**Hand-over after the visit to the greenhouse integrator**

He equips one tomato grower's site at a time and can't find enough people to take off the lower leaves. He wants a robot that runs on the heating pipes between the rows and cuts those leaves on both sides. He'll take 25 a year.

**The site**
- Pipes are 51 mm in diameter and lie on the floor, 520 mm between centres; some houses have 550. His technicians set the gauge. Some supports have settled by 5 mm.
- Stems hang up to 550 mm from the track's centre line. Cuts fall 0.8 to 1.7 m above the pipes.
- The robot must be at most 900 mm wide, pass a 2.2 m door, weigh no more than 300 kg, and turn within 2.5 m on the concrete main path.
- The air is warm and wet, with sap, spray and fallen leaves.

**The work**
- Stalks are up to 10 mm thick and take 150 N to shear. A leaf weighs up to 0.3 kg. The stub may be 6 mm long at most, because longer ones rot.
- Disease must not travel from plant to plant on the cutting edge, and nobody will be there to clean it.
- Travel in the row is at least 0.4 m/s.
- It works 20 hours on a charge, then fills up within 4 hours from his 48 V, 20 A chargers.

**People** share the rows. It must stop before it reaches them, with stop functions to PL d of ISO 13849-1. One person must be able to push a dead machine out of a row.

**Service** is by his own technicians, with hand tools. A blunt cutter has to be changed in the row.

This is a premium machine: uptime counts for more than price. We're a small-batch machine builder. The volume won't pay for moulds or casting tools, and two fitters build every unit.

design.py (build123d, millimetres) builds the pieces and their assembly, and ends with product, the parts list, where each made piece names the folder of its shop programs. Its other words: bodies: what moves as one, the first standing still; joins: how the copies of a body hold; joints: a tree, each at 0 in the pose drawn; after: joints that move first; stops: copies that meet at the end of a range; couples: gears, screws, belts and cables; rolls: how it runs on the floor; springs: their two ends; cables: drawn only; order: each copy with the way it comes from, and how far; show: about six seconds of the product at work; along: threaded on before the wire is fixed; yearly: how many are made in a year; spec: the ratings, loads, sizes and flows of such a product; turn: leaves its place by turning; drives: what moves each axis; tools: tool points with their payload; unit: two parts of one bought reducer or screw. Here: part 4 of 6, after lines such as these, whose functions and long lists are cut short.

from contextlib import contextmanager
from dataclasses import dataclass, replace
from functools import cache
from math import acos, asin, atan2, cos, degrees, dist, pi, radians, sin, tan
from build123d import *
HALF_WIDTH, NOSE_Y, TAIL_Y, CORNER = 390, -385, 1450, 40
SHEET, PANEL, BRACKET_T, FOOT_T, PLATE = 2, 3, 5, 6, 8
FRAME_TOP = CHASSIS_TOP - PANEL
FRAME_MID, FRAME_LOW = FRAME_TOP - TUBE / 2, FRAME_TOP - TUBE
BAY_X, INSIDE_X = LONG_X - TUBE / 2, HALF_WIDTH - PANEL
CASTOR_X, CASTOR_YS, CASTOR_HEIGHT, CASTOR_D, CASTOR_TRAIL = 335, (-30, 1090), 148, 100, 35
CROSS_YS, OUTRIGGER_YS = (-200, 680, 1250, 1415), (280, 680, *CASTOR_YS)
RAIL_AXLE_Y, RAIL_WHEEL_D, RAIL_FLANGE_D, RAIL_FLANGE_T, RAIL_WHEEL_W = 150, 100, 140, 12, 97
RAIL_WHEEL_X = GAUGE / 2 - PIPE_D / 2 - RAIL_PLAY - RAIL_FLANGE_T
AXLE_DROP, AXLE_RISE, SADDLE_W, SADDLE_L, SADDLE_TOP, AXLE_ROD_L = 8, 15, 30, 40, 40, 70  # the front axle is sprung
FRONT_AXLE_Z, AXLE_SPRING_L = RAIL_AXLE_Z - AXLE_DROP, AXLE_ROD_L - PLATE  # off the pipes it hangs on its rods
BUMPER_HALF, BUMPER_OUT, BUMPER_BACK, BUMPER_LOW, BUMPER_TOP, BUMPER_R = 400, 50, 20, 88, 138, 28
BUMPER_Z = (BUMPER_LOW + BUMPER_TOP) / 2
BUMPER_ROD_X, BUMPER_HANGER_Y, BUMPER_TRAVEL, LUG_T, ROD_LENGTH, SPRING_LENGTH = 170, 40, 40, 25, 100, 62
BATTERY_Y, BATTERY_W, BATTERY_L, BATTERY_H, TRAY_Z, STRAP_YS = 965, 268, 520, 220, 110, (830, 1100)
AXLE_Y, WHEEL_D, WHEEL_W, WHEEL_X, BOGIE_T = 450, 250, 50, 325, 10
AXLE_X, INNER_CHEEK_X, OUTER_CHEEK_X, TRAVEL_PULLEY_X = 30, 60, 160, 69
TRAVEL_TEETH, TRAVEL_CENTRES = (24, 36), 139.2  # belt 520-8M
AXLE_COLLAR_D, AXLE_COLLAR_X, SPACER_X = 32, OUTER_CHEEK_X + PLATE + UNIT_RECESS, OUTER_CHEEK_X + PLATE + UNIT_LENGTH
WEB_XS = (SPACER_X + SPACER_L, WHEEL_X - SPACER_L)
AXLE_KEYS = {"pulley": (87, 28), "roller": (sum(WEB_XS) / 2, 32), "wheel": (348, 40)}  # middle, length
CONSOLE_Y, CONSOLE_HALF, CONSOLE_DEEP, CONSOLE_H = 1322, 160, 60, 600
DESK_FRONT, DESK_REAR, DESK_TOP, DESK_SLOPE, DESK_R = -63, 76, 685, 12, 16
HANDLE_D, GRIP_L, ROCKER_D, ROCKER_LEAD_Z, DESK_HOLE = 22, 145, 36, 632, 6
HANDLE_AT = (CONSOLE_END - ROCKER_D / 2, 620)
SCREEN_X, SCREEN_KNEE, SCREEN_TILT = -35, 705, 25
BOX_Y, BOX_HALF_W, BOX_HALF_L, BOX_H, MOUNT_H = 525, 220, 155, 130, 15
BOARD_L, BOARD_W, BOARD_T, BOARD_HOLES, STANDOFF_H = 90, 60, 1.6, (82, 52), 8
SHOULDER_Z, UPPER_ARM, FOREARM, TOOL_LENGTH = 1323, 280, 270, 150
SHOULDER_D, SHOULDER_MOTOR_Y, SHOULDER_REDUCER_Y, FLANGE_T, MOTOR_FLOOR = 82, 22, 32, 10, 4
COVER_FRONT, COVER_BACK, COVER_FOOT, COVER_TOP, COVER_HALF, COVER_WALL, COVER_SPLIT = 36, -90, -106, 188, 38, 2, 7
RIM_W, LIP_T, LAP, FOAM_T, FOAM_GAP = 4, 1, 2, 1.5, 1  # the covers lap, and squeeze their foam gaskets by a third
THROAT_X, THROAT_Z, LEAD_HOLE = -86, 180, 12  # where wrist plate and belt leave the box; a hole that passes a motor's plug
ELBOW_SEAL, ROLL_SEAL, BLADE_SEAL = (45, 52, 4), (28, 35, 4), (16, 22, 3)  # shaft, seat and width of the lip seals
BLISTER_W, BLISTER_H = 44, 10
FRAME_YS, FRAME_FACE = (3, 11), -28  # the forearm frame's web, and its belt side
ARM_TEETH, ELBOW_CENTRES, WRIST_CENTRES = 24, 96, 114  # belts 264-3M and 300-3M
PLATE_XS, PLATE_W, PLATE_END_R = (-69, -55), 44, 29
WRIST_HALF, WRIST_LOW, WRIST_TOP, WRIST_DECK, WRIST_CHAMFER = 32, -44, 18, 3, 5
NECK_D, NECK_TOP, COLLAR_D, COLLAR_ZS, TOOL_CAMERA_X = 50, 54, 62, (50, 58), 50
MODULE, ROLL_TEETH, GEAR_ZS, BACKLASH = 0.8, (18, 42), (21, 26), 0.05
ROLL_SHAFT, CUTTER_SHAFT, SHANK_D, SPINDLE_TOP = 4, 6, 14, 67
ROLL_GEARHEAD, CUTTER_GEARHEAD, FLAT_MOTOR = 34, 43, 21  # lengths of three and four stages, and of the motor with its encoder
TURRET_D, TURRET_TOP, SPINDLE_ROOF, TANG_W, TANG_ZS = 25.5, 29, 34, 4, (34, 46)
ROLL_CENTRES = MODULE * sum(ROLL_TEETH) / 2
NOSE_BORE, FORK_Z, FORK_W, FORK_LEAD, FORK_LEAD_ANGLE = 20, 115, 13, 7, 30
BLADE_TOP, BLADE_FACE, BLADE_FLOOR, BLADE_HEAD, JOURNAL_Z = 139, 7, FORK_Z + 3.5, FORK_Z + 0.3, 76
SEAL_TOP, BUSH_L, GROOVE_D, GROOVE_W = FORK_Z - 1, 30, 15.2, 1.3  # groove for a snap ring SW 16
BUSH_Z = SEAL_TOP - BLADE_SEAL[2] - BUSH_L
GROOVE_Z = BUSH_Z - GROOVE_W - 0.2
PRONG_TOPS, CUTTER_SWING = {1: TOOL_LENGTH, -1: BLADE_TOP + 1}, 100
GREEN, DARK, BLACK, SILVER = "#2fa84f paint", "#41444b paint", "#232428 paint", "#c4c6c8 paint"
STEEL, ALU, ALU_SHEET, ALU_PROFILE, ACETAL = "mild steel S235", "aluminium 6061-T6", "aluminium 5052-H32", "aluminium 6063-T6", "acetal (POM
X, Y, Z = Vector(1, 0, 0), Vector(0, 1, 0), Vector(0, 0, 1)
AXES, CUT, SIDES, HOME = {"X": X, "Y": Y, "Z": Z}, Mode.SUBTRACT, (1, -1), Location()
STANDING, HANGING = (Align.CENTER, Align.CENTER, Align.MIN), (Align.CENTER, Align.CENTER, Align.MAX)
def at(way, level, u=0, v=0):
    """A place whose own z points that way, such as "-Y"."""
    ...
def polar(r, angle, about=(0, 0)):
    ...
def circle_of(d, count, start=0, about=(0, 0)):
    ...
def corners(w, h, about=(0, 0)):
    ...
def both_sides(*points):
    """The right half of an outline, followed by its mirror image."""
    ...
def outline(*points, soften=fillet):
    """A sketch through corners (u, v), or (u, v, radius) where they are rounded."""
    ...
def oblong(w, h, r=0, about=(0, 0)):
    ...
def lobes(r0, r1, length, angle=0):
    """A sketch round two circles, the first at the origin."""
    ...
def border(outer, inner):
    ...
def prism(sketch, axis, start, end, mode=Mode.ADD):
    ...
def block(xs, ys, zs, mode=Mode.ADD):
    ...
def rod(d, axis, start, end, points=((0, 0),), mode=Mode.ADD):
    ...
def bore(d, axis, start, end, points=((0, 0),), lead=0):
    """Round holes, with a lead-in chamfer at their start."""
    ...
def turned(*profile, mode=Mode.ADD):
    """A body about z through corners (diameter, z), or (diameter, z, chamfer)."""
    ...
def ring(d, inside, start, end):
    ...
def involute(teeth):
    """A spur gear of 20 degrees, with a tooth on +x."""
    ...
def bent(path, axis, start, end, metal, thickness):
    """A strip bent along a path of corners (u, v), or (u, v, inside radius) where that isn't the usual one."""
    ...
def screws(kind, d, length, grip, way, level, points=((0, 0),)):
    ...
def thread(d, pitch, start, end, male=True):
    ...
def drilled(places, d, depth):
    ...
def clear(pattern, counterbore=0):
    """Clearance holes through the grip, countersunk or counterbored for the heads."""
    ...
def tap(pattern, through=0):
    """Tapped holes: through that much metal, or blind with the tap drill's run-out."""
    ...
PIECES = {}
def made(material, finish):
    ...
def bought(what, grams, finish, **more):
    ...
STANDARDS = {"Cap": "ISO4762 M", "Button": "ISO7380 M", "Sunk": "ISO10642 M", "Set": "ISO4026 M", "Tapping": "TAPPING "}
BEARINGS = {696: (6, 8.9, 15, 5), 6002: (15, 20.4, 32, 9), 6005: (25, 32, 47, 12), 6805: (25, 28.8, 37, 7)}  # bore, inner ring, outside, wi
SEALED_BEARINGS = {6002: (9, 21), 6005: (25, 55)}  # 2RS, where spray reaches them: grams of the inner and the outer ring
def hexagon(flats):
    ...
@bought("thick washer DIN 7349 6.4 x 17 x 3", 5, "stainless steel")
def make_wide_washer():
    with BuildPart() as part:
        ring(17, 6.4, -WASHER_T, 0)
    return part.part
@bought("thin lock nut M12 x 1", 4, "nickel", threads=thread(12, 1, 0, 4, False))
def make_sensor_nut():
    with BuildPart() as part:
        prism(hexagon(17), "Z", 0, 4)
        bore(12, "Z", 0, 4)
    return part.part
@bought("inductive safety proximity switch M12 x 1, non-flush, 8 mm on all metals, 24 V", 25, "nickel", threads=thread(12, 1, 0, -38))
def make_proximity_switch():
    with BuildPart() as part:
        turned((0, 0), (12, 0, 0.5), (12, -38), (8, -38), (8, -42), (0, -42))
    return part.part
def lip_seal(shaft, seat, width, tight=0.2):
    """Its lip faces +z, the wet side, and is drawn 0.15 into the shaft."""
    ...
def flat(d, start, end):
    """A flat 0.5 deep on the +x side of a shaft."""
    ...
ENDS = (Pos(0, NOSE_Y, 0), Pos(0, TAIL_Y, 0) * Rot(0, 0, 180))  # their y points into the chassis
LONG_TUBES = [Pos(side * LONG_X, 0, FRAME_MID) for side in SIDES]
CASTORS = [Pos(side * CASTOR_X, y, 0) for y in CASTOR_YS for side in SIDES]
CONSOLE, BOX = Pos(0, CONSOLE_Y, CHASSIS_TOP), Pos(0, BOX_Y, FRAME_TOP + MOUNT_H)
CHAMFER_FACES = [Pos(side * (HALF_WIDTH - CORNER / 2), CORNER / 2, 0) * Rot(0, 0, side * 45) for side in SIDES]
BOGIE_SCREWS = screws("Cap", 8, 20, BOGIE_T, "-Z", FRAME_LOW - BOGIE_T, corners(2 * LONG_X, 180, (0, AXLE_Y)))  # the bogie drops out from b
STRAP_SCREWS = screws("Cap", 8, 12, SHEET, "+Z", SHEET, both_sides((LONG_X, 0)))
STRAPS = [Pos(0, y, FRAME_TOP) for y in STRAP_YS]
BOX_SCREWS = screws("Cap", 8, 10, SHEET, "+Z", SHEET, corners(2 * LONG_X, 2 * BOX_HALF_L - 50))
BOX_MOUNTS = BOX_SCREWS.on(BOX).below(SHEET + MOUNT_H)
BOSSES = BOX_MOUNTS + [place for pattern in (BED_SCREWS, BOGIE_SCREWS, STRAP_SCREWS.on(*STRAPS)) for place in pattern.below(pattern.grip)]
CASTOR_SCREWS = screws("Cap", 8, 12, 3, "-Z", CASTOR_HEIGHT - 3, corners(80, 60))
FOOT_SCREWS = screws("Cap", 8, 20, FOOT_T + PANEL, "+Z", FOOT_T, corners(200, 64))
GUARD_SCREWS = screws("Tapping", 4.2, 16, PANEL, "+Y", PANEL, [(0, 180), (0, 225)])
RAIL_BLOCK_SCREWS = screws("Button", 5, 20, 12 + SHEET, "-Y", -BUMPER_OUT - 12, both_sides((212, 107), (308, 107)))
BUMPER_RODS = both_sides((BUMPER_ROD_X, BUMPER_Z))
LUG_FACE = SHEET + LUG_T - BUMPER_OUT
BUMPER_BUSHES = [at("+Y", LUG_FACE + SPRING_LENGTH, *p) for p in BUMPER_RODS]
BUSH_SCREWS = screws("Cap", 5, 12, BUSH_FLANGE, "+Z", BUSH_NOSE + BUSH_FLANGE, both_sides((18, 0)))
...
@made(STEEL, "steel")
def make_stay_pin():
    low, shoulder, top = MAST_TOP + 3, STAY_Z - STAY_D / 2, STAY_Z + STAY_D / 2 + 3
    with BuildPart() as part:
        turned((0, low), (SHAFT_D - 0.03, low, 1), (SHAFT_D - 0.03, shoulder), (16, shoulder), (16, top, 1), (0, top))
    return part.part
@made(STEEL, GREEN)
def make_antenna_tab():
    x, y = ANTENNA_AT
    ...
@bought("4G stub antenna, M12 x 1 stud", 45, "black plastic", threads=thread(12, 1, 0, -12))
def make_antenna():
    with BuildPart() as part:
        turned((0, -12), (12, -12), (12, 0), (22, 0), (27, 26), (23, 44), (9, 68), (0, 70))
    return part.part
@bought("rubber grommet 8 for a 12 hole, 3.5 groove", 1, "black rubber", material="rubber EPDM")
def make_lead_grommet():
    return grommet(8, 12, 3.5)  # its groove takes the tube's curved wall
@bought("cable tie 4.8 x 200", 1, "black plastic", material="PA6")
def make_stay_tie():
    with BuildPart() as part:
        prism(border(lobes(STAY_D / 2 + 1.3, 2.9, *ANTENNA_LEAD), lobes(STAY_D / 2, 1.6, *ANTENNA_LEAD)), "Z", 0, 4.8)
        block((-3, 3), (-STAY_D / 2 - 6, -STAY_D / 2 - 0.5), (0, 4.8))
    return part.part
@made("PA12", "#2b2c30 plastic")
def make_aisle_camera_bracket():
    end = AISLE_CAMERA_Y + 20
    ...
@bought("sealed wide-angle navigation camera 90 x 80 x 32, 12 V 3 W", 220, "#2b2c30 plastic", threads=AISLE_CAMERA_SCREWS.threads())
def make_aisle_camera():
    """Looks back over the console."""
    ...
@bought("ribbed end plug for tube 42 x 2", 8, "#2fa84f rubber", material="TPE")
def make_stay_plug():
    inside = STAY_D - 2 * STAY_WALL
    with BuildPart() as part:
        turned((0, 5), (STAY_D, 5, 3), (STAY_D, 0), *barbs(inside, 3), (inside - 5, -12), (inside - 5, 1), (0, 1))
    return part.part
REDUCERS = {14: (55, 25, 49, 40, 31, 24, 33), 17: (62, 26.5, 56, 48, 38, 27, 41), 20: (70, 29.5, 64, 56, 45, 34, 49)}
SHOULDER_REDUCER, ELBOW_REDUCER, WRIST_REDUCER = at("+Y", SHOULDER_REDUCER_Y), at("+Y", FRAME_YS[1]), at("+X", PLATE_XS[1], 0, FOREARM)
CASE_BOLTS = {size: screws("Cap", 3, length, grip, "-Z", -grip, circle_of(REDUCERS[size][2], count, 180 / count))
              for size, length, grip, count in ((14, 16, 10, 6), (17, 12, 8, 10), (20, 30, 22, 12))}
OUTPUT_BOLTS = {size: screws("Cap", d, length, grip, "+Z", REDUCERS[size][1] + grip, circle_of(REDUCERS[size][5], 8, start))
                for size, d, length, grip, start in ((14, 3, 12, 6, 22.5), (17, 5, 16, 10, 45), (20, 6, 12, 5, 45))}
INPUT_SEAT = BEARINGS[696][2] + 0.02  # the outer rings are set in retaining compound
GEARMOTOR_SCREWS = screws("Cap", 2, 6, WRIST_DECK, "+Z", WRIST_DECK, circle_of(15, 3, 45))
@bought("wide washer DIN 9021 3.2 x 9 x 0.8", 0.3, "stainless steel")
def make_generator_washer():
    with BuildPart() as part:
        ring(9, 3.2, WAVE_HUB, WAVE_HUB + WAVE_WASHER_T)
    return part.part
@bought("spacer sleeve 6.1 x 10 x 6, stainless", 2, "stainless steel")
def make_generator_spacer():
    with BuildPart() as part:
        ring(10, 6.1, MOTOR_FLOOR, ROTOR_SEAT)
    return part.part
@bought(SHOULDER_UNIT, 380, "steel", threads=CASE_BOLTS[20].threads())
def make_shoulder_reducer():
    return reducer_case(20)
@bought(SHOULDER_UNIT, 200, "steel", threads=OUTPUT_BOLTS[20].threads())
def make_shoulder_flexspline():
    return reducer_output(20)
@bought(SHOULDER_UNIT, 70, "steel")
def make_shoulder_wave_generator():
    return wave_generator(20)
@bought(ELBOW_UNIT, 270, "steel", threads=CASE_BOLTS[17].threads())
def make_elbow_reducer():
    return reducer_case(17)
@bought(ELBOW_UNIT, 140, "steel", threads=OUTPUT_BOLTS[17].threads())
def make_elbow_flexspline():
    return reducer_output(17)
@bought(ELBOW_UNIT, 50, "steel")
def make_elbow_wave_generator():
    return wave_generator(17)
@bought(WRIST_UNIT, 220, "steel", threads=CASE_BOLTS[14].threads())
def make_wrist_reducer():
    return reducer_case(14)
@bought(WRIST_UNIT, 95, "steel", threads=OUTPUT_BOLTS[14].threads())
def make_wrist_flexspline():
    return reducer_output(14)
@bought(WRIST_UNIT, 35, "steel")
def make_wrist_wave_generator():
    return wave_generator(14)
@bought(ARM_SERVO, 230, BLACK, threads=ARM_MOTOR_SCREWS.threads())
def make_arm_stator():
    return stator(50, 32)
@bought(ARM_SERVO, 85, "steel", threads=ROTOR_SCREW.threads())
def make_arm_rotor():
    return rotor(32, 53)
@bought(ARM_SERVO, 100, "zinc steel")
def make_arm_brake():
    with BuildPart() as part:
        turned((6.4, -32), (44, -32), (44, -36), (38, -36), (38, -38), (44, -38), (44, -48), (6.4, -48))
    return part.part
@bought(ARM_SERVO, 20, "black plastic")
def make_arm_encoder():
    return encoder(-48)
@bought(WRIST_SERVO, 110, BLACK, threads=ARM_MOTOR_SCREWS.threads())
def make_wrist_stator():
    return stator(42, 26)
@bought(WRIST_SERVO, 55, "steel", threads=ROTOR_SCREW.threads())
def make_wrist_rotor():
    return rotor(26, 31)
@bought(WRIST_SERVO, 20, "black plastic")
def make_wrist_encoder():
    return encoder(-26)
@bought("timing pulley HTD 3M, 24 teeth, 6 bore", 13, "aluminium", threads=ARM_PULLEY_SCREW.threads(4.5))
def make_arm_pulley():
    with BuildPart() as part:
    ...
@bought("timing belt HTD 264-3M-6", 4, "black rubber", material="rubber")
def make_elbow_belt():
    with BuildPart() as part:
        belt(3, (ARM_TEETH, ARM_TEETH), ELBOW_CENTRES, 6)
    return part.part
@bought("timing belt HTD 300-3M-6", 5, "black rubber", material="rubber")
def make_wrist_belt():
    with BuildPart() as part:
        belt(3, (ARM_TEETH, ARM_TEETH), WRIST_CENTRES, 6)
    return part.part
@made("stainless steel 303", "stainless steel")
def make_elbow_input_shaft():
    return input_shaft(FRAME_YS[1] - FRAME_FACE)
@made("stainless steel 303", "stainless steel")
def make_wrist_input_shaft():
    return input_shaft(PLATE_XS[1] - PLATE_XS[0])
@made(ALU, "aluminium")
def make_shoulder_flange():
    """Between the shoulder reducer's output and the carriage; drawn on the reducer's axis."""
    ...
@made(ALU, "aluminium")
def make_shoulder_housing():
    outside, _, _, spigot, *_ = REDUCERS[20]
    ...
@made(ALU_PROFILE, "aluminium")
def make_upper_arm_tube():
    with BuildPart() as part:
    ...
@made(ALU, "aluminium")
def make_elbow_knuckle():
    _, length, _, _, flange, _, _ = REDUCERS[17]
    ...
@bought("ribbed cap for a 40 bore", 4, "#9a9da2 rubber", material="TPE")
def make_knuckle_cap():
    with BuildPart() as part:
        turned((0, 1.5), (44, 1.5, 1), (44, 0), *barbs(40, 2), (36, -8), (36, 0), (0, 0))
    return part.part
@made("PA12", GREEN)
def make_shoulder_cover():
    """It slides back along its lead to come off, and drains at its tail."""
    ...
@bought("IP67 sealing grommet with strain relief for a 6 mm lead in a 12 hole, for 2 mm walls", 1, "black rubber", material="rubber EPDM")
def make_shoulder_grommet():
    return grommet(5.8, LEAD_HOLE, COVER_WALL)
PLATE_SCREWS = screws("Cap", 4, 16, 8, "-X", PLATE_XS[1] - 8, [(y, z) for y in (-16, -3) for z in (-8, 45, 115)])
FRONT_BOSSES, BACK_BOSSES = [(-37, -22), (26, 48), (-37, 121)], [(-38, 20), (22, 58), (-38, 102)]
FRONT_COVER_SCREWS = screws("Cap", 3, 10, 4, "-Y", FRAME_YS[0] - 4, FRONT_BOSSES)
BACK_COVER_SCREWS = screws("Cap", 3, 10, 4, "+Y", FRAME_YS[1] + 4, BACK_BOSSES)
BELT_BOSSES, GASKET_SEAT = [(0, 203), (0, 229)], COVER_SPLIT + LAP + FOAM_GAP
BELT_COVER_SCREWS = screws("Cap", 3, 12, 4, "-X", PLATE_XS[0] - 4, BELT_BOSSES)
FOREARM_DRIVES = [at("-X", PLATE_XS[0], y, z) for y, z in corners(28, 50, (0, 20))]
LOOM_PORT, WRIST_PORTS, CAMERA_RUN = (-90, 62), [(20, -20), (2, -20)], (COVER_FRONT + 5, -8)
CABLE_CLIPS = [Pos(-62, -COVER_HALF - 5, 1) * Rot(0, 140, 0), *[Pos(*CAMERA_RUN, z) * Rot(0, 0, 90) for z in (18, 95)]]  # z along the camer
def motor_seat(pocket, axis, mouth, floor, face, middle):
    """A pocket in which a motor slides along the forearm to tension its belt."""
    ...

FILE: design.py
@made(ALU, "aluminium")
def make_forearm_frame():
    (near, far), back, edge, top = FRAME_YS, PLATE_XS[1], 31.5, 128
    motor, floor = [(0, ELBOW_CENTRES)], FRAME_FACE + MOTOR_FLOOR
    with BuildPart() as part:
        prism(outline((back, -edge), (edge, -edge, edge), (edge, top, 20), (back, top)), "Y", near, far)
        block((back, back + 10), (FRAME_FACE, near), (-edge, top))
        rod(26, "Y", FRAME_FACE, near)
        rod(60, "Y", FRAME_FACE, near, motor)
        motor_seat(52, "Y", far, floor, FRAME_FACE, *motor)
        bore(REDUCERS[17][3] + 0.04, "Y", far, far - 2.5, lead=0.4)
        bore(INPUT_SEAT, "Y", FRAME_FACE, FRAME_FACE + 2 * BEARINGS[696][3], lead=0.4)
        bore(12, "Y", FRAME_FACE, far)
        clear(CASE_BOLTS[17].on(ELBOW_REDUCER))
        tap(PLATE_SCREWS, 10)
        tap(FRONT_COVER_SCREWS, far - near)
        tap(BACK_COVER_SCREWS, far - near)
    return part.part


@made(ALU, "aluminium")
def make_wrist_plate():
    back, front = PLATE_XS
    wrist, motor, floor = [(0, FOREARM)], [(0, FOREARM - WRIST_CENTRES)], back + MOTOR_FLOOR
    with BuildPart() as part:
        prism(outline(*both_sides((28, -30, 3), (28, THROAT_Z - 16, 10), (PLATE_W / 2, THROAT_Z - 4, 10), (PLATE_W / 2, FOREARM - 42, 20), polar(PLATE_END_R, -10, wrist[0]))), "X", back, front)
        rod(2 * PLATE_END_R, "X", back, front, wrist)
        motor_seat(43, "X", front, floor, back, *motor)
        bore(REDUCERS[14][3] + 0.04, "X", front, front - 2.2, wrist, lead=0.4)
        bore(INPUT_SEAT, "X", back, back + 2 * BEARINGS[696][3], wrist, lead=0.4)
        bore(12, "X", back, front, wrist)
        clear(CASE_BOLTS[14].on(WRIST_REDUCER), 5)
        clear(PLATE_SCREWS, 7)
        tap(BELT_COVER_SCREWS, front - back)
        tap(MODULE_SCREWS.on(*FOREARM_DRIVES), front - back)
    return part.part


def forearm_side(wall):
    """The outline of the forearm's box with its foot, so far inside."""
    return outline((COVER_BACK + wall, COVER_TOP - wall, 6 - wall), (COVER_BACK + wall, 94 - wall / 2, 6 + wall), (COVER_FOOT + wall, 80 - wall / 2, 8 - wall),
                   (COVER_FOOT + wall, wall - COVER_FRONT, 8 - wall), (COVER_FRONT - wall, wall - COVER_FRONT, COVER_FRONT - wall), (COVER_FRONT - wall, COVER_TOP - wall, 6 - wall))


def throat(more=0):
    """The wrist plate with the belt cover's spigot in plan, or so much more all round."""
    return oblong(PLATE_XS[1] - THROAT_X + 2 * more, PLATE_W + 2 * more, more, ((PLATE_XS[1] + THROAT_X) / 2, 0))


def forearm_skin(wall=0):
    """The forearm's box with the blister over the elbow belt; with a wall, the room in it."""
    with BuildPart() as part:
        prism(forearm_side(wall), "Y", wall - COVER_HALF, COVER_HALF - wall)
        faces = part.faces().sort_by(Axis.Y)
        fillet(faces[0].edges() + faces[-1].edges(), 5 - wall)
        radii = ((COVER_HALF - wall, BLISTER_W / 2 - wall / 2), (COVER_HALF + BLISTER_H - wall, BLISTER_W / 2 - 6 - wall / 2))
        loft([Plane.XZ.offset(y) * lobes(r, r, ELBOW_CENTRES, 90) for y, r in radii])
    return part.part


def forearm_cover(keep, bosses, web, pattern):
    """Half of the forearm's skin, with wells that reach the frame's web and so set the gaskets' squeeze. The front's tongue goes inside the back's lip."""
    add(forearm_skin())
    add(forearm_skin(COVER_WALL), mode=CUT)
    prism(throat(FOAM_GAP + 1.4), "Z", THROAT_Z, COVER_TOP - COVER_WALL)
    split(bisect_by=Plane.XZ.offset(-COVER_SPLIT), keep=keep)
    if keep == Keep.TOP:
        prism(border(forearm_side(LIP_T + 0.3), forearm_side(RIM_W)), "Y", COVER_SPLIT - 3, COVER_SPLIT + LAP)
    else:
        prism(forearm_side(LIP_T), "Y", COVER_SPLIT, GASKET_SEAT, CUT)
        prism(border(forearm_side(LIP_T), forearm_side(RIM_W)), "Y", GASKET_SEAT, GASKET_SEAT + 3)
    rod(10, "Y", web, (COVER_HALF - 1) * (-1 if keep == Keep.TOP else 1), bosses)
    clear(pattern, 50)
    prism(throat(FOAM_GAP), "Z", THROAT_Z - 1, COVER_TOP, CUT)


@made("PA12", GREEN)
def make_forearm_front_cover():
    with BuildPart() as clip:
        turned((5, -3, 1), (12, -3), (12, 3), (5, 3, 1))
        block((-1.6, 1.6), (-7, 0), (-3, 3), CUT)
    with BuildPart() as part:
        forearm_cover(Keep.TOP, FRONT_BOSSES, FRAME_YS[0], FRONT_COVER_SCREWS)
        bore(12.4, "Y", -COVER_HALF, COVER_WALL - COVER_HALF, [LOOM_PORT])
        bore(LEAD_HOLE, "Z", COVER_TOP, COVER_TOP - COVER_WALL, WRIST_PORTS)
        with Locations(*CABLE_CLIPS):
            add(clip.part)
    return part.part


@made("PA12", GREEN)
def make_forearm_back_cover():
    neck, seat, width = ELBOW_SEAL
    with BuildPart() as part:
        forearm_cover(Keep.BOTTOM, BACK_BOSSES, FRAME_YS[1], BACK_COVER_SCREWS)
        rod(seat + 7, "Y", COVER_HALF, COVER_HALF + width + 0.5)
        bore(seat, "Y", COVER_HALF + width + 0.5, COVER_HALF, lead=0.5)
        bore(neck + 2, "Y", COVER_HALF - COVER_WALL, COVER_HALF)
    return part.part


@bought("self-adhesive closed-cell EPDM foam gasket strip 3 x 1.5, 650 long", 1, "black rubber", material="foam")
def make_forearm_gasket():
    with BuildPart() as part:
        prism(border(forearm_side(LIP_T), forearm_side(RIM_W)), "Y", GASKET_SEAT - FOAM_T, GASKET_SEAT)
        prism(throat(FOAM_GAP), "Z", THROAT_Z, COVER_TOP, CUT)  # its ends press on the throat gasket
    return part.part


@bought("self-adhesive closed-cell EPDM foam gasket strip 8 x 1.5, 160 long", 0.5, "black rubber", material="foam")
def make_throat_gasket():
    with BuildPart() as part:
        prism(border(throat(FOAM_T), throat()), "Z", THROAT_Z, COVER_TOP)
    return part.part


@bought("shaft lip seal G 45 x 52 x 4", 3, "black rubber", material="rubber NBR")
def make_elbow_seal():
    return lip_seal(*ELBOW_SEAL, tight=0.4)

@bought("GLAND M12", 5, "black plastic")
def make_loom_gland():
    with BuildPart() as part:
        turned((0, -8), (12, -8), (12, 5.5), (16.8, 5.5), (16.8, 16), (12, 22), (0, 22))
        prism(hexagon(15), "Z", 0, 3.5)
        bore(6, "Z", -8, 22)
    return part.part


@bought("gland lock nut M12 x 1.5", 2, "nickel", threads=thread(12, 1.5, 0, 3, False))
def make_gland_nut():
    with BuildPart() as part:
        prism(hexagon(15), "Z", 0, 3)
        bore(12, "Z", 0, 3)
    return part.part


@bought("IP67 sealing grommet for a 3 mm lead in a 12 hole, for 2 mm walls", 1, "black rubber", material="rubber EPDM")
def make_forearm_grommet():
    return grommet(2.8, LEAD_HOLE, COVER_WALL)


def hood_plan(wall, low):
    """A strip up the wrist plate that swells round the wrist's pulley."""
    with BuildSketch() as sketch:
        add(outline(*both_sides((PLATE_W / 2 - wall, low - wall), (PLATE_W / 2 - wall, FOREARM - 42, 20), polar(PLATE_END_R - wall, -10, (0, FOREARM)))))
        with Locations((0, FOREARM)):
            Circle(PLATE_END_R - wall)
    return sketch.sketch


def belt_hood(wall=0):
    """The wrist belt cover's body; with a wall, the room in it."""
    with BuildPart() as part:
        prism(hood_plan(wall, COVER_TOP + 0.4), "X", COVER_BACK - 8, PLATE_XS[0] - FOAM_GAP)
        crown, end = COVER_BACK - 6 + wall, FOREARM + PLATE_END_R + 2 - wall
        prism(outline((0, 0), (COVER_BACK + wall, 0), (COVER_BACK + wall, FOREARM - 55, 40), (crown, FOREARM - 28, 40), (crown, end, 22 - wall), (0, end)), "Y", -40, 40, Mode.INTERSECT)
    return part.part


@made("PA12", GREEN)
def make_wrist_belt_cover():
    """Its spigot goes down into the forearm's throat, and its two bosses set its gasket's squeeze."""
    rim, sill, half = PLATE_XS[0] - FOAM_GAP, COVER_TOP + 0.4, PLATE_W / 2
    with BuildPart() as part:
        add(belt_hood())
        add(belt_hood(COVER_WALL), mode=CUT)
        prism(outline((rim, THROAT_Z), (rim, sill + COVER_WALL), (COVER_BACK, sill + COVER_WALL), (COVER_BACK, sill), (THROAT_X, sill), (THROAT_X, THROAT_Z)), "Y", -half, half)
        block((THROAT_X + 1.5, rim), (COVER_WALL - half, half - COVER_WALL), (THROAT_Z, sill + COVER_WALL), CUT)
        for (y, z), reach in zip(BELT_BOSSES, (1, -2)):
            rod(10, "X", COVER_BACK + reach, PLATE_XS[0], [(y, z)])
        clear(BELT_COVER_SCREWS, 30)
    return part.part


@bought("self-adhesive closed-cell EPDM foam gasket strip 2 x 1.5, 270 long", 0.3, "black rubber", material="foam")
def make_belt_cover_gasket():
    with BuildPart() as part:
        prism(border(hood_plan(0, THROAT_Z), hood_plan(COVER_WALL, THROAT_Z)), "X", PLATE_XS[0] - FOAM_T, PLATE_XS[0])
    return part.part


# ======================================================================== Wrist and cutter
PINION_AT = polar(ROLL_CENTRES, 45)
ROLL_MOTOR, CUTTER_MOTOR = Pos(*PINION_AT, WRIST_TOP - WRIST_DECK), Pos(0, 0, TURRET_TOP - WRIST_DECK)
WRIST_OUTPUT = at("+X", PLATE_XS[1])
NECK_SCREWS = screws("Cap", 3, 10, WRIST_DECK, "-Z", WRIST_TOP - WRIST_DECK, [(-16, 21), (-16, -21), (21, -21)])
NECK_DOWELS = [(3, -25), (-4, 25)]
CUTTER_SOCKET, ROLL_SOCKET = [Rot(0, 0, angle) * Pos(14, 0, -gearhead - 7) for gearhead, angle in ((CUTTER_GEARHEAD, -90), (ROLL_GEARHEAD, -75))]  # their mouths, on the motors' flanks
MOTOR_SOCKETS, MOTOR_PLUG_L = [CUTTER_MOTOR * CUTTER_SOCKET, ROLL_MOTOR * ROLL_SOCKET], 4  # each plug ends 11 or more over its grommet
LID_T, LID_PORTS = 1.5, [tuple(socket.position)[:2] for socket in MOTOR_SOCKETS]
WRIST_LID_SCREWS = [screws("Button", 3, 8, LID_T, "-Z", WRIST_LOW - LID_T, [(-28, -18), (-28, 18)]), screws("Button", 3, 5, LID_T, "+X", WRIST_HALF + LID_T, both_sides((18, 6)))]
COLLAR_SCREWS = screws("Sunk", 3, 10, COLLAR_ZS[1] - NECK_TOP, "+Z", COLLAR_ZS[1], circle_of(43.5, 3, 60))
TOOL_CAMERA_SCREWS = screws("Sunk", 3, 12, COLLAR_ZS[1] - COLLAR_ZS[0], "+Z", COLLAR_ZS[1], [(TOOL_CAMERA_X, -12), (TOOL_CAMERA_X, 12)])
NOSE_SCREWS = screws("Button", 3, 10, 5.4, "+Y", 18, [(0, 63)]).on(HOME, Rot(0, 0, 180))
PINION_SCREW = screws("Set", 3, 4, 0.5, "+X", 5.5, [(0, 28.7)])
CUTTER_MOTOR_SCREWS = screws("Cap", 3, 8, WRIST_DECK, "+Z", WRIST_DECK, circle_of(16, 4, 45))
WRIST_WINDOW = (2, -14)
WRIST_COVER_SCREWS = screws("Button", 3, 5, LID_T, "-Y", -WRIST_HALF - LID_T, corners(32, 42, WRIST_WINDOW))
NECK_SEAT, BLADE_D, JOURNAL_D = NECK_TOP - 2 * BEARINGS[6805][3], NOSE_BORE - 0.16, BLADE_SEAL[0] - 0.03
DOWEL_D, DOWEL_SEAT, DOWEL_SLIP = 4, 3.98, 4.05  # an m6 pin, and the reamers for its tight and its sliding end
NOSE_SOCKET, SOCKET_TOP = BEARINGS[6805][0] + 0.04, SPINDLE_TOP + 0.5
NECK_PROFILE = ((38, WRIST_TOP), (85, WRIST_TOP), (85, 28), (NECK_D, 42), (NECK_D, NECK_TOP - 0.5), (NECK_D - 1, NECK_TOP), (BEARINGS[6805][2] + 1, NECK_TOP),
                (BEARINGS[6805][2], NECK_TOP - 0.5), (BEARINGS[6805][2], NECK_SEAT), (33, NECK_SEAT), (33, 32), (38, 32))


def wrist_square():
    return outline(*[(*p, WRIST_CHAMFER) for p in corners(2 * WRIST_HALF, 2 * WRIST_HALF)], soften=chamfer)


@made(ALU, "aluminium")
def make_wrist_housing():
    _, length, _, _, flange, _, _ = REDUCERS[14]
    face, inside = PLATE_XS[1] + length, WRIST_HALF - 3.5
    back = face + OUTPUT_BOLTS[14].grip
    with BuildPart() as part:
        prism(wrist_square(), "Z", WRIST_LOW, WRIST_TOP)
        prism(outline((back, -inside, 9), (inside, -inside, 9), (inside, inside, 9), (back, inside, 9)), "Z", WRIST_LOW, WRIST_TOP - WRIST_DECK, CUT)
        block((WRIST_HALF - LID_T, WRIST_HALF), (-WRIST_HALF, WRIST_HALF), (WRIST_LOW, WRIST_LOW + LID_T), CUT)  # room for the lid's bend
        bore(flange + 0.04, "X", -WRIST_HALF, face, lead=0.4)
        rod(TURRET_D, "Z", WRIST_TOP, TURRET_TOP)  # holds the cutter motor still inside the spindle, so that its lead doesn't twist
        bore(22.3, "Z", 0, TURRET_TOP - WRIST_DECK)
        bore(10, "Z", 0, TURRET_TOP)
        prism(oblong(30, 30, 9, WRIST_WINDOW), "Y", -WRIST_HALF, -inside, CUT)  # a finger's way to the motors' plugs
        clear(CUTTER_MOTOR_SCREWS.on(CUTTER_MOTOR))
        tap(WRIST_COVER_SCREWS, 4)
        bore(10, "Z", 0, WRIST_TOP, [PINION_AT])
        bore(DOWEL_SLIP, "Z", 0, WRIST_TOP, NECK_DOWELS)
        bore(6.5, "X", 0, WRIST_HALF, [tuple(seat.position)[:2] for seat in OUTPUT_BOLTS[14].seats])  # the driver's way to the output screws
        clear(OUTPUT_BOLTS[14].on(WRIST_OUTPUT))
        clear(GEARMOTOR_SCREWS.on(ROLL_MOTOR))
        clear(NECK_SCREWS)
        tap(WRIST_LID_SCREWS[0])
        tap(WRIST_LID_SCREWS[1], 4)
    return part.part


@made(ALU_SHEET, "aluminium")
def make_wrist_lid():
    with BuildPart() as part:
        bent([(-WRIST_HALF, WRIST_LOW), (WRIST_HALF, WRIST_LOW), (WRIST_HALF, WRIST_TOP - 1)], "Y", 3 - WRIST_HALF, WRIST_HALF - 3, -Z, LID_T)
        for pattern in WRIST_LID_SCREWS:
            clear(pattern)
        bore(LEAD_HOLE, "Z", WRIST_LOW - LID_T, WRIST_LOW, LID_PORTS)
    return part.part


@made(ALU_SHEET, "aluminium")
def make_wrist_cover():
    with BuildPart() as part:
        prism(oblong(46, 54, 4, WRIST_WINDOW), "Y", -WRIST_HALF - LID_T, -WRIST_HALF)
        clear(WRIST_COVER_SCREWS)
    return part.part


@bought("IP67 sealing grommet for a 3 mm lead in a 12 hole, for 1.5 mm sheet", 1, "black rubber", material="rubber EPDM")
def make_wrist_grommet():
    return grommet(2.8, LEAD_HOLE, LID_T)


@made(ALU, "aluminium")
def make_wrist_neck():
    """A turned cone on a square foot, which gives the wrist its arched flats."""
    with BuildPart() as part:
        turned(*NECK_PROFILE)
        prism(wrist_square(), "Z", WRIST_TOP, NECK_TOP, Mode.INTERSECT)
        bore(21, "Z", WRIST_TOP, 32, [PINION_AT])
        bore(DOWEL_SEAT, "Z", WRIST_TOP, WRIST_TOP + 7.5, NECK_DOWELS)
        drilled([at("-Z", WRIST_TOP, *p) for p in NECK_DOWELS], DOWEL_D - 0.2, 8.5)
        tap(NECK_SCREWS)
        tap(COLLAR_SCREWS)
    return part.part


@bought("ISO2338 4x10", 1, "stainless steel")
def make_neck_dowel():
    with BuildPart() as part:
        turned((0, 0), (DOWEL_D, 0, 0.4), (DOWEL_D, 10, 0.4), (0, 10))
    return part.part


@made(ALU, "aluminium")
def make_camera_collar():
    low, top = COLLAR_ZS
    with BuildPart() as part:
        rod(COLLAR_D, "Z", low, top)
        half = [polar(COLLAR_D / 2, 55), (30, 17, 10), (TOOL_CAMERA_X + 13, 17, 3)]
        prism(outline(*half, *[(p[0], -p[1], *p[2:]) for p in reversed(half)]), "Z", low, top)
        bore(NECK_D + 0.05, "Z", low, NECK_TOP, lead=0.5)
        bore(ROLL_SEAL[1], "Z", top, low, lead=0.3)
        bore(13, "Z", low, top, [(TOOL_CAMERA_X, 0)])
        clear(COLLAR_SCREWS)
        clear(TOOL_CAMERA_SCREWS)
    return part.part


@bought("shaft lip seal G 28 x 35 x 4", 2, "black rubber", material="rubber NBR")
def make_roll_seal():
    """Fills the collar over the roll bearings, under the nose's flange."""
    return lip_seal(*ROLL_SEAL)


@bought("sealed board camera 24 x 32 x 20, 12 V 2 W", 35, "#8d9096 anodised", threads=TOOL_CAMERA_SCREWS.threads())
def make_tool_camera():
    low, top = COLLAR_ZS
    with BuildPart() as part:
        prism(oblong(24, 32, 3, (TOOL_CAMERA_X, 0)), "Z", low - 20, low)
        rod(12, "Z", low, top, [(TOOL_CAMERA_X, 0)])
        rod(9, "Z", low - 26, low, [(TOOL_CAMERA_X, 0)])  # keyed socket
        for side in SIDES:
            bore(2.5, "Y", side * 16, side * 15.4, corners(16, 12, (TOOL_CAMERA_X, low - 10)))  # its case's sunk screws
        tap(TOOL_CAMERA_SCREWS)
    return part.part


def gearmotor(shaft, gearhead, pattern, socket):
    end = -gearhead - FLAT_MOTOR
    with BuildPart() as part:
        turned((0, end), (22, end, 1), (22, -gearhead - 1), (21, -gearhead - 1), (21, -gearhead), (22, -gearhead), (22, 0, 0.3), (9.98, 0), (9.98, 1.5),
               (shaft + 0.1, 1.5), (shaft + 0.1, -10), (0, -10))
        with Locations(socket * Pos(-1, 0, 0)):
            Box(8, 12, 6, align=STANDING)  # keyed socket, 10 poles in two rows: phases and encoder
        with Locations(socket):
            Box(5, 10, MOTOR_PLUG_L, align=HANGING)  # its plug, which comes out downward
        tap(pattern)
    return part.part


ROLL_GEARMOTOR = "flat brushless servo gearmotor 22 x 55, 48 V 15 W with multi-turn absolute encoder and side plug, three-stage planetary 84:1, 0.9 N m"
CUTTER_GEARMOTOR = "flat brushless servo gearmotor 22 x 64, 48 V 15 W with multi-turn absolute encoder and side plug, four-stage planetary 231:1, 2.4 N m, shaft with two flats"


@bought(ROLL_GEARMOTOR, 105, "steel", threads=GEARMOTOR_SCREWS.threads())
def make_roll_motor():
    return gearmotor(ROLL_SHAFT, ROLL_GEARHEAD, GEARMOTOR_SCREWS, ROLL_SOCKET)


@bought(ROLL_GEARMOTOR, 3, "steel")
def make_roll_motor_shaft():
    with BuildPart() as part:
        turned((0, -10), (ROLL_SHAFT, -10), (ROLL_SHAFT, 16, 0.3), (0, 16))
        flat(ROLL_SHAFT, 5, 16)
    return part.part


@bought(CUTTER_GEARMOTOR, 125, "steel", threads=CUTTER_MOTOR_SCREWS.threads())
def make_cutter_motor():
    return gearmotor(CUTTER_SHAFT, CUTTER_GEARHEAD, CUTTER_MOTOR_SCREWS, CUTTER_SOCKET)


@bought(CUTTER_GEARMOTOR, 6, "steel")
def make_cutter_motor_shaft():
    root, tip = [z - CUTTER_MOTOR.position.Z for z in TANG_ZS]
    with BuildPart() as part:
        turned((0, -10), (CUTTER_SHAFT, -10), (CUTTER_SHAFT, tip, 0.3), (0, tip))
        prism(outline(*both_sides((4, -10), (4, root - 1), (TANG_W / 2, root - 1), (TANG_W / 2, tip, 0.7)), soften=chamfer), "Y", -4, 4, Mode.INTERSECT)
    return part.part


@made("phosphor bronze", "bronze")
def make_roll_pinion():
    with BuildPart() as part:
        prism(involute(ROLL_TEETH[0]), "Z", *GEAR_ZS)
        turned((0, GEAR_ZS[1]), (10, GEAR_ZS[1]), (10, 31.4, 0.3), (0, 31.4))
        bore(ROLL_SHAFT, "Z", GEAR_ZS[0], 32)
        tap(PINION_SCREW, 5)
    return part.part


@made("stainless steel 303", "stainless steel")
def make_roll_spindle():
    (low, high), journal = GEAR_ZS, BEARINGS[6805][0] + 0.006  # k5
    with BuildPart() as part:
        prism(involute(ROLL_TEETH[1]), "Z", low, high)
        turned((0, high), (31, high), (31, NECK_SEAT - 1), (28, NECK_SEAT - 1), (28, NECK_SEAT), (journal, NECK_SEAT), (journal, SPINDLE_TOP, 0.5), (0, SPINDLE_TOP))
        bore(19, "Z", SPINDLE_TOP, low)
        bore(TURRET_D + 1, "Z", low, SPINDLE_ROOF, lead=0.5)
        tap(NOSE_SCREWS, 4)
    return part.part


@bought("shaft lip seal G 16 x 22 x 3, FKM", 1, "black rubber", material="rubber FKM")
def make_blade_seal():
    """Right under the fork, through which the sap drains: it keeps sap and grit out of the bush."""
    return lip_seal(*BLADE_SEAL)


@bought("oil-filled sintered bronze bush ISO 2795 16 x 22 x 30", 36, "bronze", material="sintered bronze")
def make_blade_bush():
    with BuildPart() as part:
        (inside, seat, _), tight = BLADE_SEAL, 0.04
        turned((inside, 0, 0.3), (seat + tight, 0, 0.3), (seat + tight, BUSH_L, 0.3), (inside, BUSH_L, 0.3))
    return part.part


@bought("snap ring SW 16 for shafts, stainless clip without lugs", 1, "stainless steel", flexible=True)
def make_blade_clip():
    with BuildPart() as part:
        ring(GROOVE_D + 3.5, GROOVE_D, 0, GROOVE_W - 0.1)
        block((0, GROOVE_D), (-1, 1), (0, GROOVE_W), CUT)
    return part.part


@made("stainless steel 420", "blackened steel")
def make_cutter_nose():
    """The fixed blade: its fork takes the stalk, and its +y side lies against the main stem. Two screws free it with blade, bush and seal, as one cartridge."""
    neck, seat = ROLL_SEAL[0], BLADE_SEAL[1]
    with BuildPart() as part:
        turned((NOSE_SOCKET, NECK_TOP), (neck, NECK_TOP, 0.5), (neck, 59, 0.6), (36, 59, 0.5), (36, 69, 1.5), (28, 69, 0.6), (28, 92), (26, 94), (26, 108), (24, TOOL_LENGTH, 0.8),
               (NOSE_BORE, TOOL_LENGTH), (NOSE_BORE, SEAL_TOP), (seat, SEAL_TOP, 0.3), (seat, BUSH_Z), (seat + 0.4, BUSH_Z - 1), (seat + 0.4, SOCKET_TOP, 0.3), (NOSE_SOCKET, SOCKET_TOP, 0.6))
        prism(oblong(FORK_W, 80, 1, (0, FORK_Z + 40)), "Y", -15, 15, CUT)
        block((-15, 0), (-15, 15), (PRONG_TOPS[-1], TOOL_LENGTH), CUT)
        mouth = FORK_W / 2 + FORK_LEAD * tan(radians(FORK_LEAD_ANGLE))
        for side, top in PRONG_TOPS.items():
            prism(outline((0, top - FORK_LEAD), (side * FORK_W / 2, top - FORK_LEAD), (side * mouth, top), (0, top)), "Y", -15, 15, CUT)  # lead-in
        clear(NOSE_SCREWS)
    return part.part


@made("stainless steel 420", "stainless steel")
def make_cutter_blade():
    """The turning blade: one prong, whose flat meets its ground outside in a bevel of 45 degrees.

    It cuts at one wall only, so it leaves no offcut, and its solid floor stands over the fork's. The edge passes the fork's at 85 degrees;
    a cut of 150 N takes 1.5 N m, which the roll drive holds. Its hardened journal runs in the bush, at 3 MPa, and its head clears the nose by 0.08.
    Its slot takes the motor's tang; a cone spreads the clip that keeps it in the nose.
    """
    with BuildPart() as part:
        turned((0, TANG_ZS[0]), (SHANK_D, TANG_ZS[0], 1), (SHANK_D, JOURNAL_Z - 4), (JOURNAL_D, JOURNAL_Z), (JOURNAL_D, BLADE_HEAD), (BLADE_D, BLADE_HEAD), (BLADE_D, BLADE_TOP), (0, BLADE_TOP))
        fillet(part.edges().filter_by(GeomType.CIRCLE).filter_by_position(Axis.Z, FORK_Z, BLADE_FLOOR).sort_by(SortBy.RADIUS)[0], 0.5)
        turned((GROOVE_D, GROOVE_Z), (NOSE_BORE, GROOVE_Z), (NOSE_BORE, GROOVE_Z + GROOVE_W), (GROOVE_D, GROOVE_Z + GROOVE_W), mode=CUT)
        prism(outline((-15, BLADE_FLOOR), (BLADE_FACE, BLADE_FLOOR, 1), (BLADE_FACE, TOOL_LENGTH), (-15, TOOL_LENGTH)), "Y", -15, 15, CUT)
        prism(oblong(TANG_W + 0.05, 2 * SHANK_D), "Z", *TANG_ZS, CUT)
    return part.part


# ======================================================================== Assembly, step by step
# Every metal thread without a lock nut is set with medium thread lock. The wrist's neck, lid and cover, and the shoulder cover's rim, are bedded in flange sealant.
PLACES, BODIES, JOINS, STEPS = {}, {"base": []}, [], [[]]


def copies_of(name, places, body):
    known = PLACES.setdefault(name, [])
    copies = [f"{name}-{len(known) + k + 1}" for k in range(len(places))]
    known += places
    BODIES.setdefault(body, []).extend(copies)
    return copies


def heading(place, way):
    return [round(c, 6) for c in (place * Pos(way)).position - place.position]


def step(copies, origin, travel, then=None):
    return {"put": copies, **({"path": [Vector(origin) * travel, then]} if then else {"from": origin, "travel": travel})}


def put(name, places=(HOME,), way=Z, travel=60, body="base", then=None, **joins):
    """Adds copies that come from that way of their own; then is a further move outward, in the product's frame.

    weld=, press= and so on name the copy, or one for each, that they are joined to.
    """
    places = [places] if isinstance(places, Location) else list(places)
    copies, steps = copies_of(name, places, body), {}
    for copy, place in zip(copies, places):
        steps.setdefault(tuple(heading(place, way)), []).append(copy)
    STEPS[-1] += [step(some, origin, travel, then) for origin, some in steps.items()]
    for how, others in joins.items():
        JOINS.extend([copy, other, how] for copy, other in zip(copies, [others] * len(copies) if isinstance(others, str) else others))
    return copies if len(copies) > 1 else copies[0]


def unit(parts, place, way=Z, travel=60):
    """Adds the parts of one bought unit, each (name, body) or (name, body, its place in the unit)."""
    copies = [copies_of(name, [place * (inner[0] if inner else HOME)], body)[0] for name, body, *inner in parts]
    STEPS[-1].append(step(copies, heading(place, way), travel))
    return copies


def wrap(name, place, body="base", how="wound"):
    STEPS[-1].append({"put": copies_of(name, [place], body), "in_place": how})  # a belt is looped over its two loose pulleys, which then go on together


@contextmanager
def group(name, way, travel, place=HOME, then=None):
    STEPS.append([])
    yield
    steps = STEPS.pop()
    STEPS[-1] += [{"group": name, "steps": steps}, step(["@" + name], heading(place, way), travel, then)]

def fasten(pattern, body="base", travel=0, nuts=0, then=None):
    """travel: how far the screws come, if more than their length. nuts: how far their lock nuts come, if they have any."""
    size = f"{pattern.d}x{pattern.length}"
    name = f"{pattern.kind} screw {size}"
    PIECES[name] = {"bought": STANDARDS[pattern.kind] + size, "finish": "stainless steel"}
    put(name, pattern.seats, Z, travel or pattern.length + 2, body, then)
    if nuts:
        PIECES[f"Lock nut M{pattern.d}"] = {"bought": f"ISO10511 M{pattern.d}", "finish": "stainless steel"}
        put(f"Lock nut M{pattern.d}", [seat * Rot(180, 0, 0) for seat in pattern.below(pattern.grip)], Z, nuts, body)


def clinch(pattern, sheet, body="base"):
    PIECES[f"Clinch nut M{pattern.d}"] = {"bought": f"CLINCH M{pattern.d}", "finish": "stainless steel"}
    put(f"Clinch nut M{pattern.d}", [seat * Rot(180, 0, 0) for seat in pattern.below(pattern.grip)], Z, 5, body, press=sheet)


def bearing(number, place, way, travel, inner, outer):
    """inner and outer: the ring's body, the copy that it is fast to, if any, and how, unless it is pressed."""
    names = [f"Bearing {number} {which} ring" for which in ("inner", "outer")]
    PIECES.update({name: {"bought": f"BEARING {number}"} for name in names})
    for name, grams in zip(names, SEALED_BEARINGS.get(number, ())):
        PIECES[name] = {"bought": f"BEARING {number}-2RS", "grams": grams, "finish": "steel"}
    rings = unit([(names[0], inner[0]), (names[1], outer[0])], place, way, travel)
    JOINS.extend([copy, *seat[1:], "press"][:3] for copy, seat in zip(rings, (inner, outer)) if len(seat) > 1)
    return rings


def panel_mount(name, place, wall, nut="Panel nut"):
    put(name, place, Z, 40)
    put(nut, place * Pos(0, 0, -wall) * Rot(180, 0, 0), Z, 36)


def proximity_switch(place, seat, body="base"):
    """It is screwed in from the side of its face, and locked there, so far behind that face."""
    put("Proximity switch", place, Z, 45, body)
    put("Sensor nut", place * Pos(0, 0, -seat), Z, seat + 2, body)


def loom_clamp(place, body):
    """It is closed on the marks of the slew loom's six cables, and then screwed down."""
    with group(f"{body} loom clamp", Z, 30):
        put("Loom clamp", place, body=body)
        with group(f"{body} loom clamp jaw", Y, 20, place):
            put("Loom clamp pad", place, -Y, 10, body, glue=put("Loom clamp jaw", place, body=body))
        fasten(JAW_SCREWS.on(place), body)
    put("Wide washer", CLAMP_FOOT_SCREWS.on(place).seats, Z, 10, body)
    fasten(CLAMP_FOOT_SCREWS.on(place), body)


# ---- 1. The chassis is welded in a jig, and coated
TURNED_ROUND = {1: HOME, -1: Rot(0, 0, 180)}
put("Long tube", LONG_TUBES[0])
cross_tubes = put("Cross tube", [Pos(0, y, FRAME_MID) for y in CROSS_YS], -X, weld="Long tube-1")
put("Long tube", LONG_TUBES[1], -X)
JOINS += [[tube, "Long tube-2", "weld"] for tube in cross_tubes]
put("Frame boss", BOSSES, weld=["Long tube-1" if boss.position.X > 0 else "Long tube-2" for boss in BOSSES])
for copy in (put("Battery tray", Pos(0, BATTERY_Y, 0), -Z), put("Console pad", Pos(0, CONSOLE_Y, FRAME_TOP), -Z)):
    JOINS += [[copy, tube, "weld"] for tube in ("Long tube-1", "Long tube-2")]
for side, long_tube, saddle in zip(SIDES, ("Long tube-1", "Long tube-2"), SADDLES):
    outriggers = put("Outrigger", [Pos(0, y, FRAME_MID) * TURNED_ROUND[side] for y in OUTRIGGER_YS], X, weld=long_tube)
    stands = [Pos(side * CASTOR_X, y, 0) for y in CASTOR_YS]
    put("Castor pad", stands, -Z, weld=put("Castor leg", stands, -Z, weld=outriggers[2:]))
    put("Axle hanger", ENDS[1] * Pos(-side * HANGER_X, RAIL_AXLE_Y, 0), -Z, weld=long_tube)
    with group(f"guide on {long_tube}", -Z, 60):
        guide = put("Axle guide", ENDS[0] * Pos(side * HANGER_X, RAIL_AXLE_Y, 0), weld=long_tube)
        put("Spring seat", saddle * Pos(0, 0, SADDLE_TOP + AXLE_SPRING_L), -X, 20, weld=guide)
    skirt = put("Side skirt", Pos(HALF_WIDTH if side > 0 else -INSIDE_X, 0, 0), X * side)
    JOINS += [[skirt, outrigger, "weld"] for outrigger in outriggers]
for end in ENDS:
    for copy in (put("Bumper hanger", end * Pos(0, BUMPER_HANGER_Y, 0), -Z), put("End panel", end, -Y)):
        JOINS += [[copy, tube, "weld"] for tube in ("Long tube-1", "Long tube-2")]
put("Top plate")
JOINS += [["Top plate-1", other, "weld"] for other in ("Side skirt-1", "Side skirt-2", "End panel-2", "Long tube-1", "Long tube-2")]
put("Hood bracket", [*HOOD_BRACKETS[0], *HOOD_BRACKETS[1]], weld="Top plate-1")

# ---- 2. Guards, bumpers and castors
SPRINGS = []
for k, (which, end) in enumerate(zip(("front", "rear"), ENDS), 1):
    put("Right guard", end, X - Y)
    put("Left guard", end, -X - Y)
    fasten(GUARD_SCREWS.on(*CHAMFER_FACES).on(end))
    bumper, rods = f"{which} bumper", [end * at("+Y", LUG_FACE, *p) for p in BUMPER_RODS]
    put("Bumper bush", [end * place for place in BUMPER_BUSHES], Z, 20)
    fasten(BUSH_SCREWS.on(*BUMPER_BUSHES).on(end))
    put("Hanger grommet", [end * at("+Y", BUMPER_HANGER_Y, side * SWITCH_LEAD_X, BUMPER_Z) for side in SIDES], -Z, 20, snap=f"Bumper hanger-{k}")
    for place in BUMPER_SWITCHES:
        proximity_switch(end * place, SWITCH_OUT)
    put("Safety scanner", end * SCANNER, -Z, 120)
    fasten(SCANNER_SCREWS.on(end * SCANNER))
    flags = [end * place for place in BUMPER_FLAGS]
    springs = put("Bumper spring", rods, -Z, 40)
    SPRINGS += [{"copy": copy, "from": ["base", (place * Pos(0, 0, SPRING_LENGTH)).position], "to": [bumper, place.position]} for copy, place in zip(springs, rods)]
    with group(bumper, -Y, 120, end):  # TIG welded
        face = put(bumper.capitalize(), end, body=bumper)
        put("Bumper lug", [place * Pos(0, 0, -LUG_T) for place in rods], Z, 80, bumper, weld=face)
        put("Bumper stem", flags, Z, 80, bumper, weld=face)
        put("Bumper plate", [end * Pos(0, 0, z) for z in (BUMPER_LOW, BUMPER_TOP - SHEET)], Y, 80, bumper, weld=face)
        if which == "front":
            clinch(RAIL_BLOCK_SCREWS.on(end), face, bumper)
            put("Right rail block", end, -Y, body=bumper)
            put("Left rail block", end, -Y, body=bumper)
            fasten(RAIL_BLOCK_SCREWS.on(end), bumper)
    put("Bumper rod", rods, Z, ROD_LENGTH + 20, bumper)
    put("Bumper flag", flags, Z, 20, bumper)
    fasten(FLAG_SCREW.on(*flags), bumper)
CASTOR_HUB = at("+X", 0, CASTOR_TRAIL, CASTOR_D / 2)
CASTOR_LOCKS = []
for k, (place, side) in enumerate(zip(CASTORS, 2 * SIDES), 1):
    CASTOR_LOCKS.append(place * TURNED_ROUND[side] * CASTOR_LOCK)  # inboard
    unit([("Castor plate", "base", TURNED_ROUND[side]), ("Castor bolt", f"castor lock {k}", TURNED_ROUND[side] * CASTOR_LOCK), ("Castor fork", f"castor {k}"),
          ("Castor wheel", f"castor wheel {k}", CASTOR_HUB)], place, -Z)
fasten(CASTOR_SCREWS.on(*CASTORS), travel=140)

# ---- 3. The drive bogie
with group("bogie", -Z, 200):
    put("Bogie plate", BOGIE)
    put("Inner cheek", HALVES.values(), -Z, weld="Bogie plate-1")
    put("Outer cheek", HALVES.values(), -Z, weld="Bogie plate-1")
    for which, half in HALVES.items():
        unit([("Flange bearing", "base"), ("Flange bearing ring", f"{which} wheel", Rot(0, 0, 45))], half * INNER_UNIT, Z, 30)
        fasten(INNER_UNIT_SCREWS.on(half), nuts=15)
    for which, half in HALVES.items():
        wheel, pinion, motor, axle = f"{which} wheel", f"{which} motor shaft", half * TRAVEL_MOTOR, half * on_axle(0)
        unit([("Travel motor", "base"), ("Travel motor shaft", pinion)], motor, -Z, 45)
        put("Gearbox clamp plate", motor, Z, 45)
        fasten(TRAVEL_MOTOR_SCREWS.on(motor), travel=150)
        with group(f"{which} belt", X, 36, half, -180 * Z):
            put("Travel motor pulley", half * on_axle(TRAVEL_PULLEY_X, TRAVEL_CENTRES), body=pinion)
            put("Axle pulley", half * on_axle(TRAVEL_PULLEY_X), body=wheel)
            wrap("Travel belt", half * at("+X", TRAVEL_PULLEY_X + 22))
        fasten(MOTOR_PULLEY_SCREW.on(half * on_axle(TRAVEL_PULLEY_X, TRAVEL_CENTRES)), pinion)
        with group(f"{which} axle", Z, 160, axle):
            put("Drive axle", axle, body=wheel)
            put("Pulley key", axle * Pos(0, 0, AXLE_KEYS["pulley"][0]), X, 10, wheel)
        fasten(AXLE_PULLEY_SCREW.on(half * on_axle(TRAVEL_PULLEY_X)), wheel)
        put("Belt guard", half, X, 42, then=Vector(heading(half, Y)) * 250)
        fasten(BELT_GUARD_SCREWS.on(half), travel=50)
        unit([("Flange bearing", "base"), ("Flange bearing ring", wheel, Rot(0, 0, -90))], half * OUTER_UNIT, Z, 220)
        fasten(UNIT_SCREWS.on(half * OUTER_UNIT))
        put("Axle spacer", half * on_axle(SPACER_X), Z, 200, wheel)
        put("Roller key", axle * Pos(0, 0, AXLE_KEYS["roller"][0]), X, 10, wheel)
        put("Drive roller", axle, Z, 180, wheel)
        put("Axle spacer", half * on_axle(WEB_XS[1]), Z, 110, wheel)
        put("Wheel key", axle * Pos(0, 0, AXLE_KEYS["wheel"][0]), X, 10, wheel)
        put("Floor wheel", half * on_axle(WHEEL_X), Z, 60, wheel)
        put("End washer", half * on_axle(WHEEL_X + WHEEL_W), Z, 20, wheel)
        fasten(WHEEL_SCREW.on(half), wheel)
        fasten(UNIT_SET_SCREW.on(half * INNER_UNIT * Rot(0, 0, 45), half * OUTER_UNIT * Rot(0, 0, -90)), wheel, 120)  # last, with the stack drawn tight
fasten(BOGIE_SCREWS)

# ---- 4. Console, battery and electrical box
with group("pedestal", Z, 60):
    put("Pedestal", CONSOLE)
    put("Pedestal foot", CONSOLE, -Z, 20, weld="Pedestal-1")
    wrap("Window grommet", CONSOLE)
    for pattern in (DOOR_SCREWS.on(CONSOLE), *[cheek.on(CONSOLE) for cheek in CHEEK_SCREWS], RECESS_SCREWS.on(*RECESSES)):
        clinch(pattern, "Pedestal-1")
    for name, place in CONSOLE_UNITS.items():
        put(name, CONSOLE * place, Z, 130)
        fasten(CASE_SCREWS.on(CONSOLE * place))
fasten(FOOT_SCREWS.on(CONSOLE))
with group("door", Y, 50):
    put("Console door", CONSOLE)
    for name, place in DOOR_CONTROLS.items():
        panel_mount(name, CONSOLE * place, SHEET)
fasten(DOOR_SCREWS.on(CONSOLE))
with group("desk", Z, 60):
    clinch(SCREEN_FOOT_SCREWS.on(CONSOLE), put("Desk", CONSOLE))
    put("Desk cheek", CONSOLE * Pos(CONSOLE_HALF, 0, 0), X, weld="Desk-1")
    put("Desk cheek", CONSOLE * Pos(-CONSOLE_HALF - PANEL, 0, 0), -X, weld="Desk-1")
    put("Grommet", CONSOLE * at("+Y", DESK_FRONT, SCREEN_X + 72, CONSOLE_H + 36), -Z, 10, snap="Desk-1")
    put("Desk grommet", CONSOLE * at("-Y", DESK_REAR, 0, ROCKER_LEAD_Z), -Z, 10, snap="Desk-1")
    for name, place in DESK_CONTROLS.items():
        panel_mount(name, CONSOLE * place, SHEET)
    with group("handle", Z, 50):
        put("Handle bar", CONSOLE * Pos(0, *HANDLE_AT))
        put("Drive rocker", CONSOLE * Pos(0, *HANDLE_AT), X, 180, clamp="Handle bar-1")
        put("Handle grip", [CONSOLE * at(way, side * (CONSOLE_HALF - 2 - GRIP_L), *HANDLE_AT) for way, side in zip(("+X", "-X"), SIDES)], Z, 160, press="Handle bar-1")
    for pattern in HANDLE_SCREWS:
        fasten(pattern.on(CONSOLE))
    put("Screen bracket", CONSOLE, -Y)
    fasten(SCREEN_FOOT_SCREWS.on(CONSOLE))
    unit([("Touchscreen", "base"), ("Touchscreen face", "base")], CONSOLE * SCREEN, Z, 20)
    fasten(SCREEN_SCREWS.on(CONSOLE * SCREEN))
for pattern in CHEEK_SCREWS:
    fasten(pattern.on(CONSOLE))
for which, recess, devices in zip(("right", "left"), RECESSES, (("Key switch", "Brake release"), ("Isolator", "Charge socket"))):
    with group(f"{which} recess", X, 40, recess):
        put("Recess box", recess)
        for name, seat in zip(devices, RECESS_SEATS):
            panel_mount(name, recess * seat, PANEL)
        fasten(EAR_SCREW.on(recess * RECESS_SEATS[0]), nuts=12)
    fasten(RECESS_SCREWS.on(recess))
put("Battery", Pos(0, BATTERY_Y, TRAY_Z + SHEET), Z, 200)
for k, place in enumerate(STRAPS, 1):
    with group(f"strap {k}", Z, 100):
        put("Strap pad", place * Pos(0, 0, BATTERY_TOP - FRAME_TOP), -Z, 100, glue=put("Battery strap", place))
put("Loom clip", [Pos(side * LOOM_X, y, FRAME_TOP) for side in SIDES for y in (OUTRIGGER_YS[1], CASTOR_YS[1])], glue=[f"Outrigger-{k}" for k in (2, 4, 6, 8)])
fasten(STRAP_SCREWS.on(*STRAPS))
put("Rubber mount", BOX_MOUNTS, Z, 20)
with group("electrical box", Z, 60):
    put("Electrical box", BOX)
    clinch(LID_SCREWS.on(BOX), "Electrical box-1")
    put("Clinch standoff", BOARD_SCREWS.on(BOX * BOX_BOARD).below(BOARD_T + STANDOFF_H + SHEET), -Z, 15, press="Electrical box-1")
    ports = [at("+Y", -BOX_HALF_L, *p) for p in FRONT_PORTS] + [at("-Y", BOX_HALF_L, *p) for p in REAR_PORTS]
    ports += [at("-X", BOX_HALF_W, *p) for p in SIDE_PORTS] + [at("+X", -BOX_HALF_W, *p) for p in SIDE_PORTS]
    put("Grommet", [BOX * port for port in ports], -Z, 10, snap="Electrical box-1")
    for name, points in BOX_UNITS.items():
        put(name, [BOX * Pos(*p, SHEET) for p in points], Z, BOX_H)
    fasten(CASE_SCREWS.on(*[BOX * Pos(*p, SHEET) for points in BOX_UNITS.values() for p in points]))
    put("Switching board", BOX * BOX_BOARD, Z, BOX_H)
    fasten(BOARD_SCREWS.on(BOX * BOX_BOARD))
fasten(BOX_SCREWS.on(BOX))
put("Box lid", BOX)
fasten(LID_SCREWS.on(BOX))

# ---- 5. The rail axles and the slew bed
RAIL_WHEELS = {}


def rail_wheels(axle, body):
    for out in [axle * turn * on_axle(0) for turn in TURNED_ROUND.values()]:
        wheel, hub = f"rail wheel {len(RAIL_WHEELS) + 1}", out * Pos(0, 0, RAIL_WHEEL_X)
        RAIL_WHEELS[wheel] = body, hub
        put("Shaft collar", hub * Rot(180, 0, 0), -Z, 260, body)
        fasten(COLLAR_SCREW.on(hub * Rot(180, 0, 0)), body)
        with group(wheel, Z, 200, hub):
            tread = put("Rail wheel", hub, body=wheel)
            for z, way in ((0, -Z), (RAIL_WHEEL_W - BEARINGS[6005][3], Z)):
                bearing(6005, hub * Pos(0, 0, z), way, 20, [body], [wheel, tread])
        put("Shaft collar", hub * Pos(0, 0, RAIL_WHEEL_W), Z, 100, body)
        fasten(COLLAR_SCREW.on(hub * Pos(0, 0, RAIL_WHEEL_W)), body)
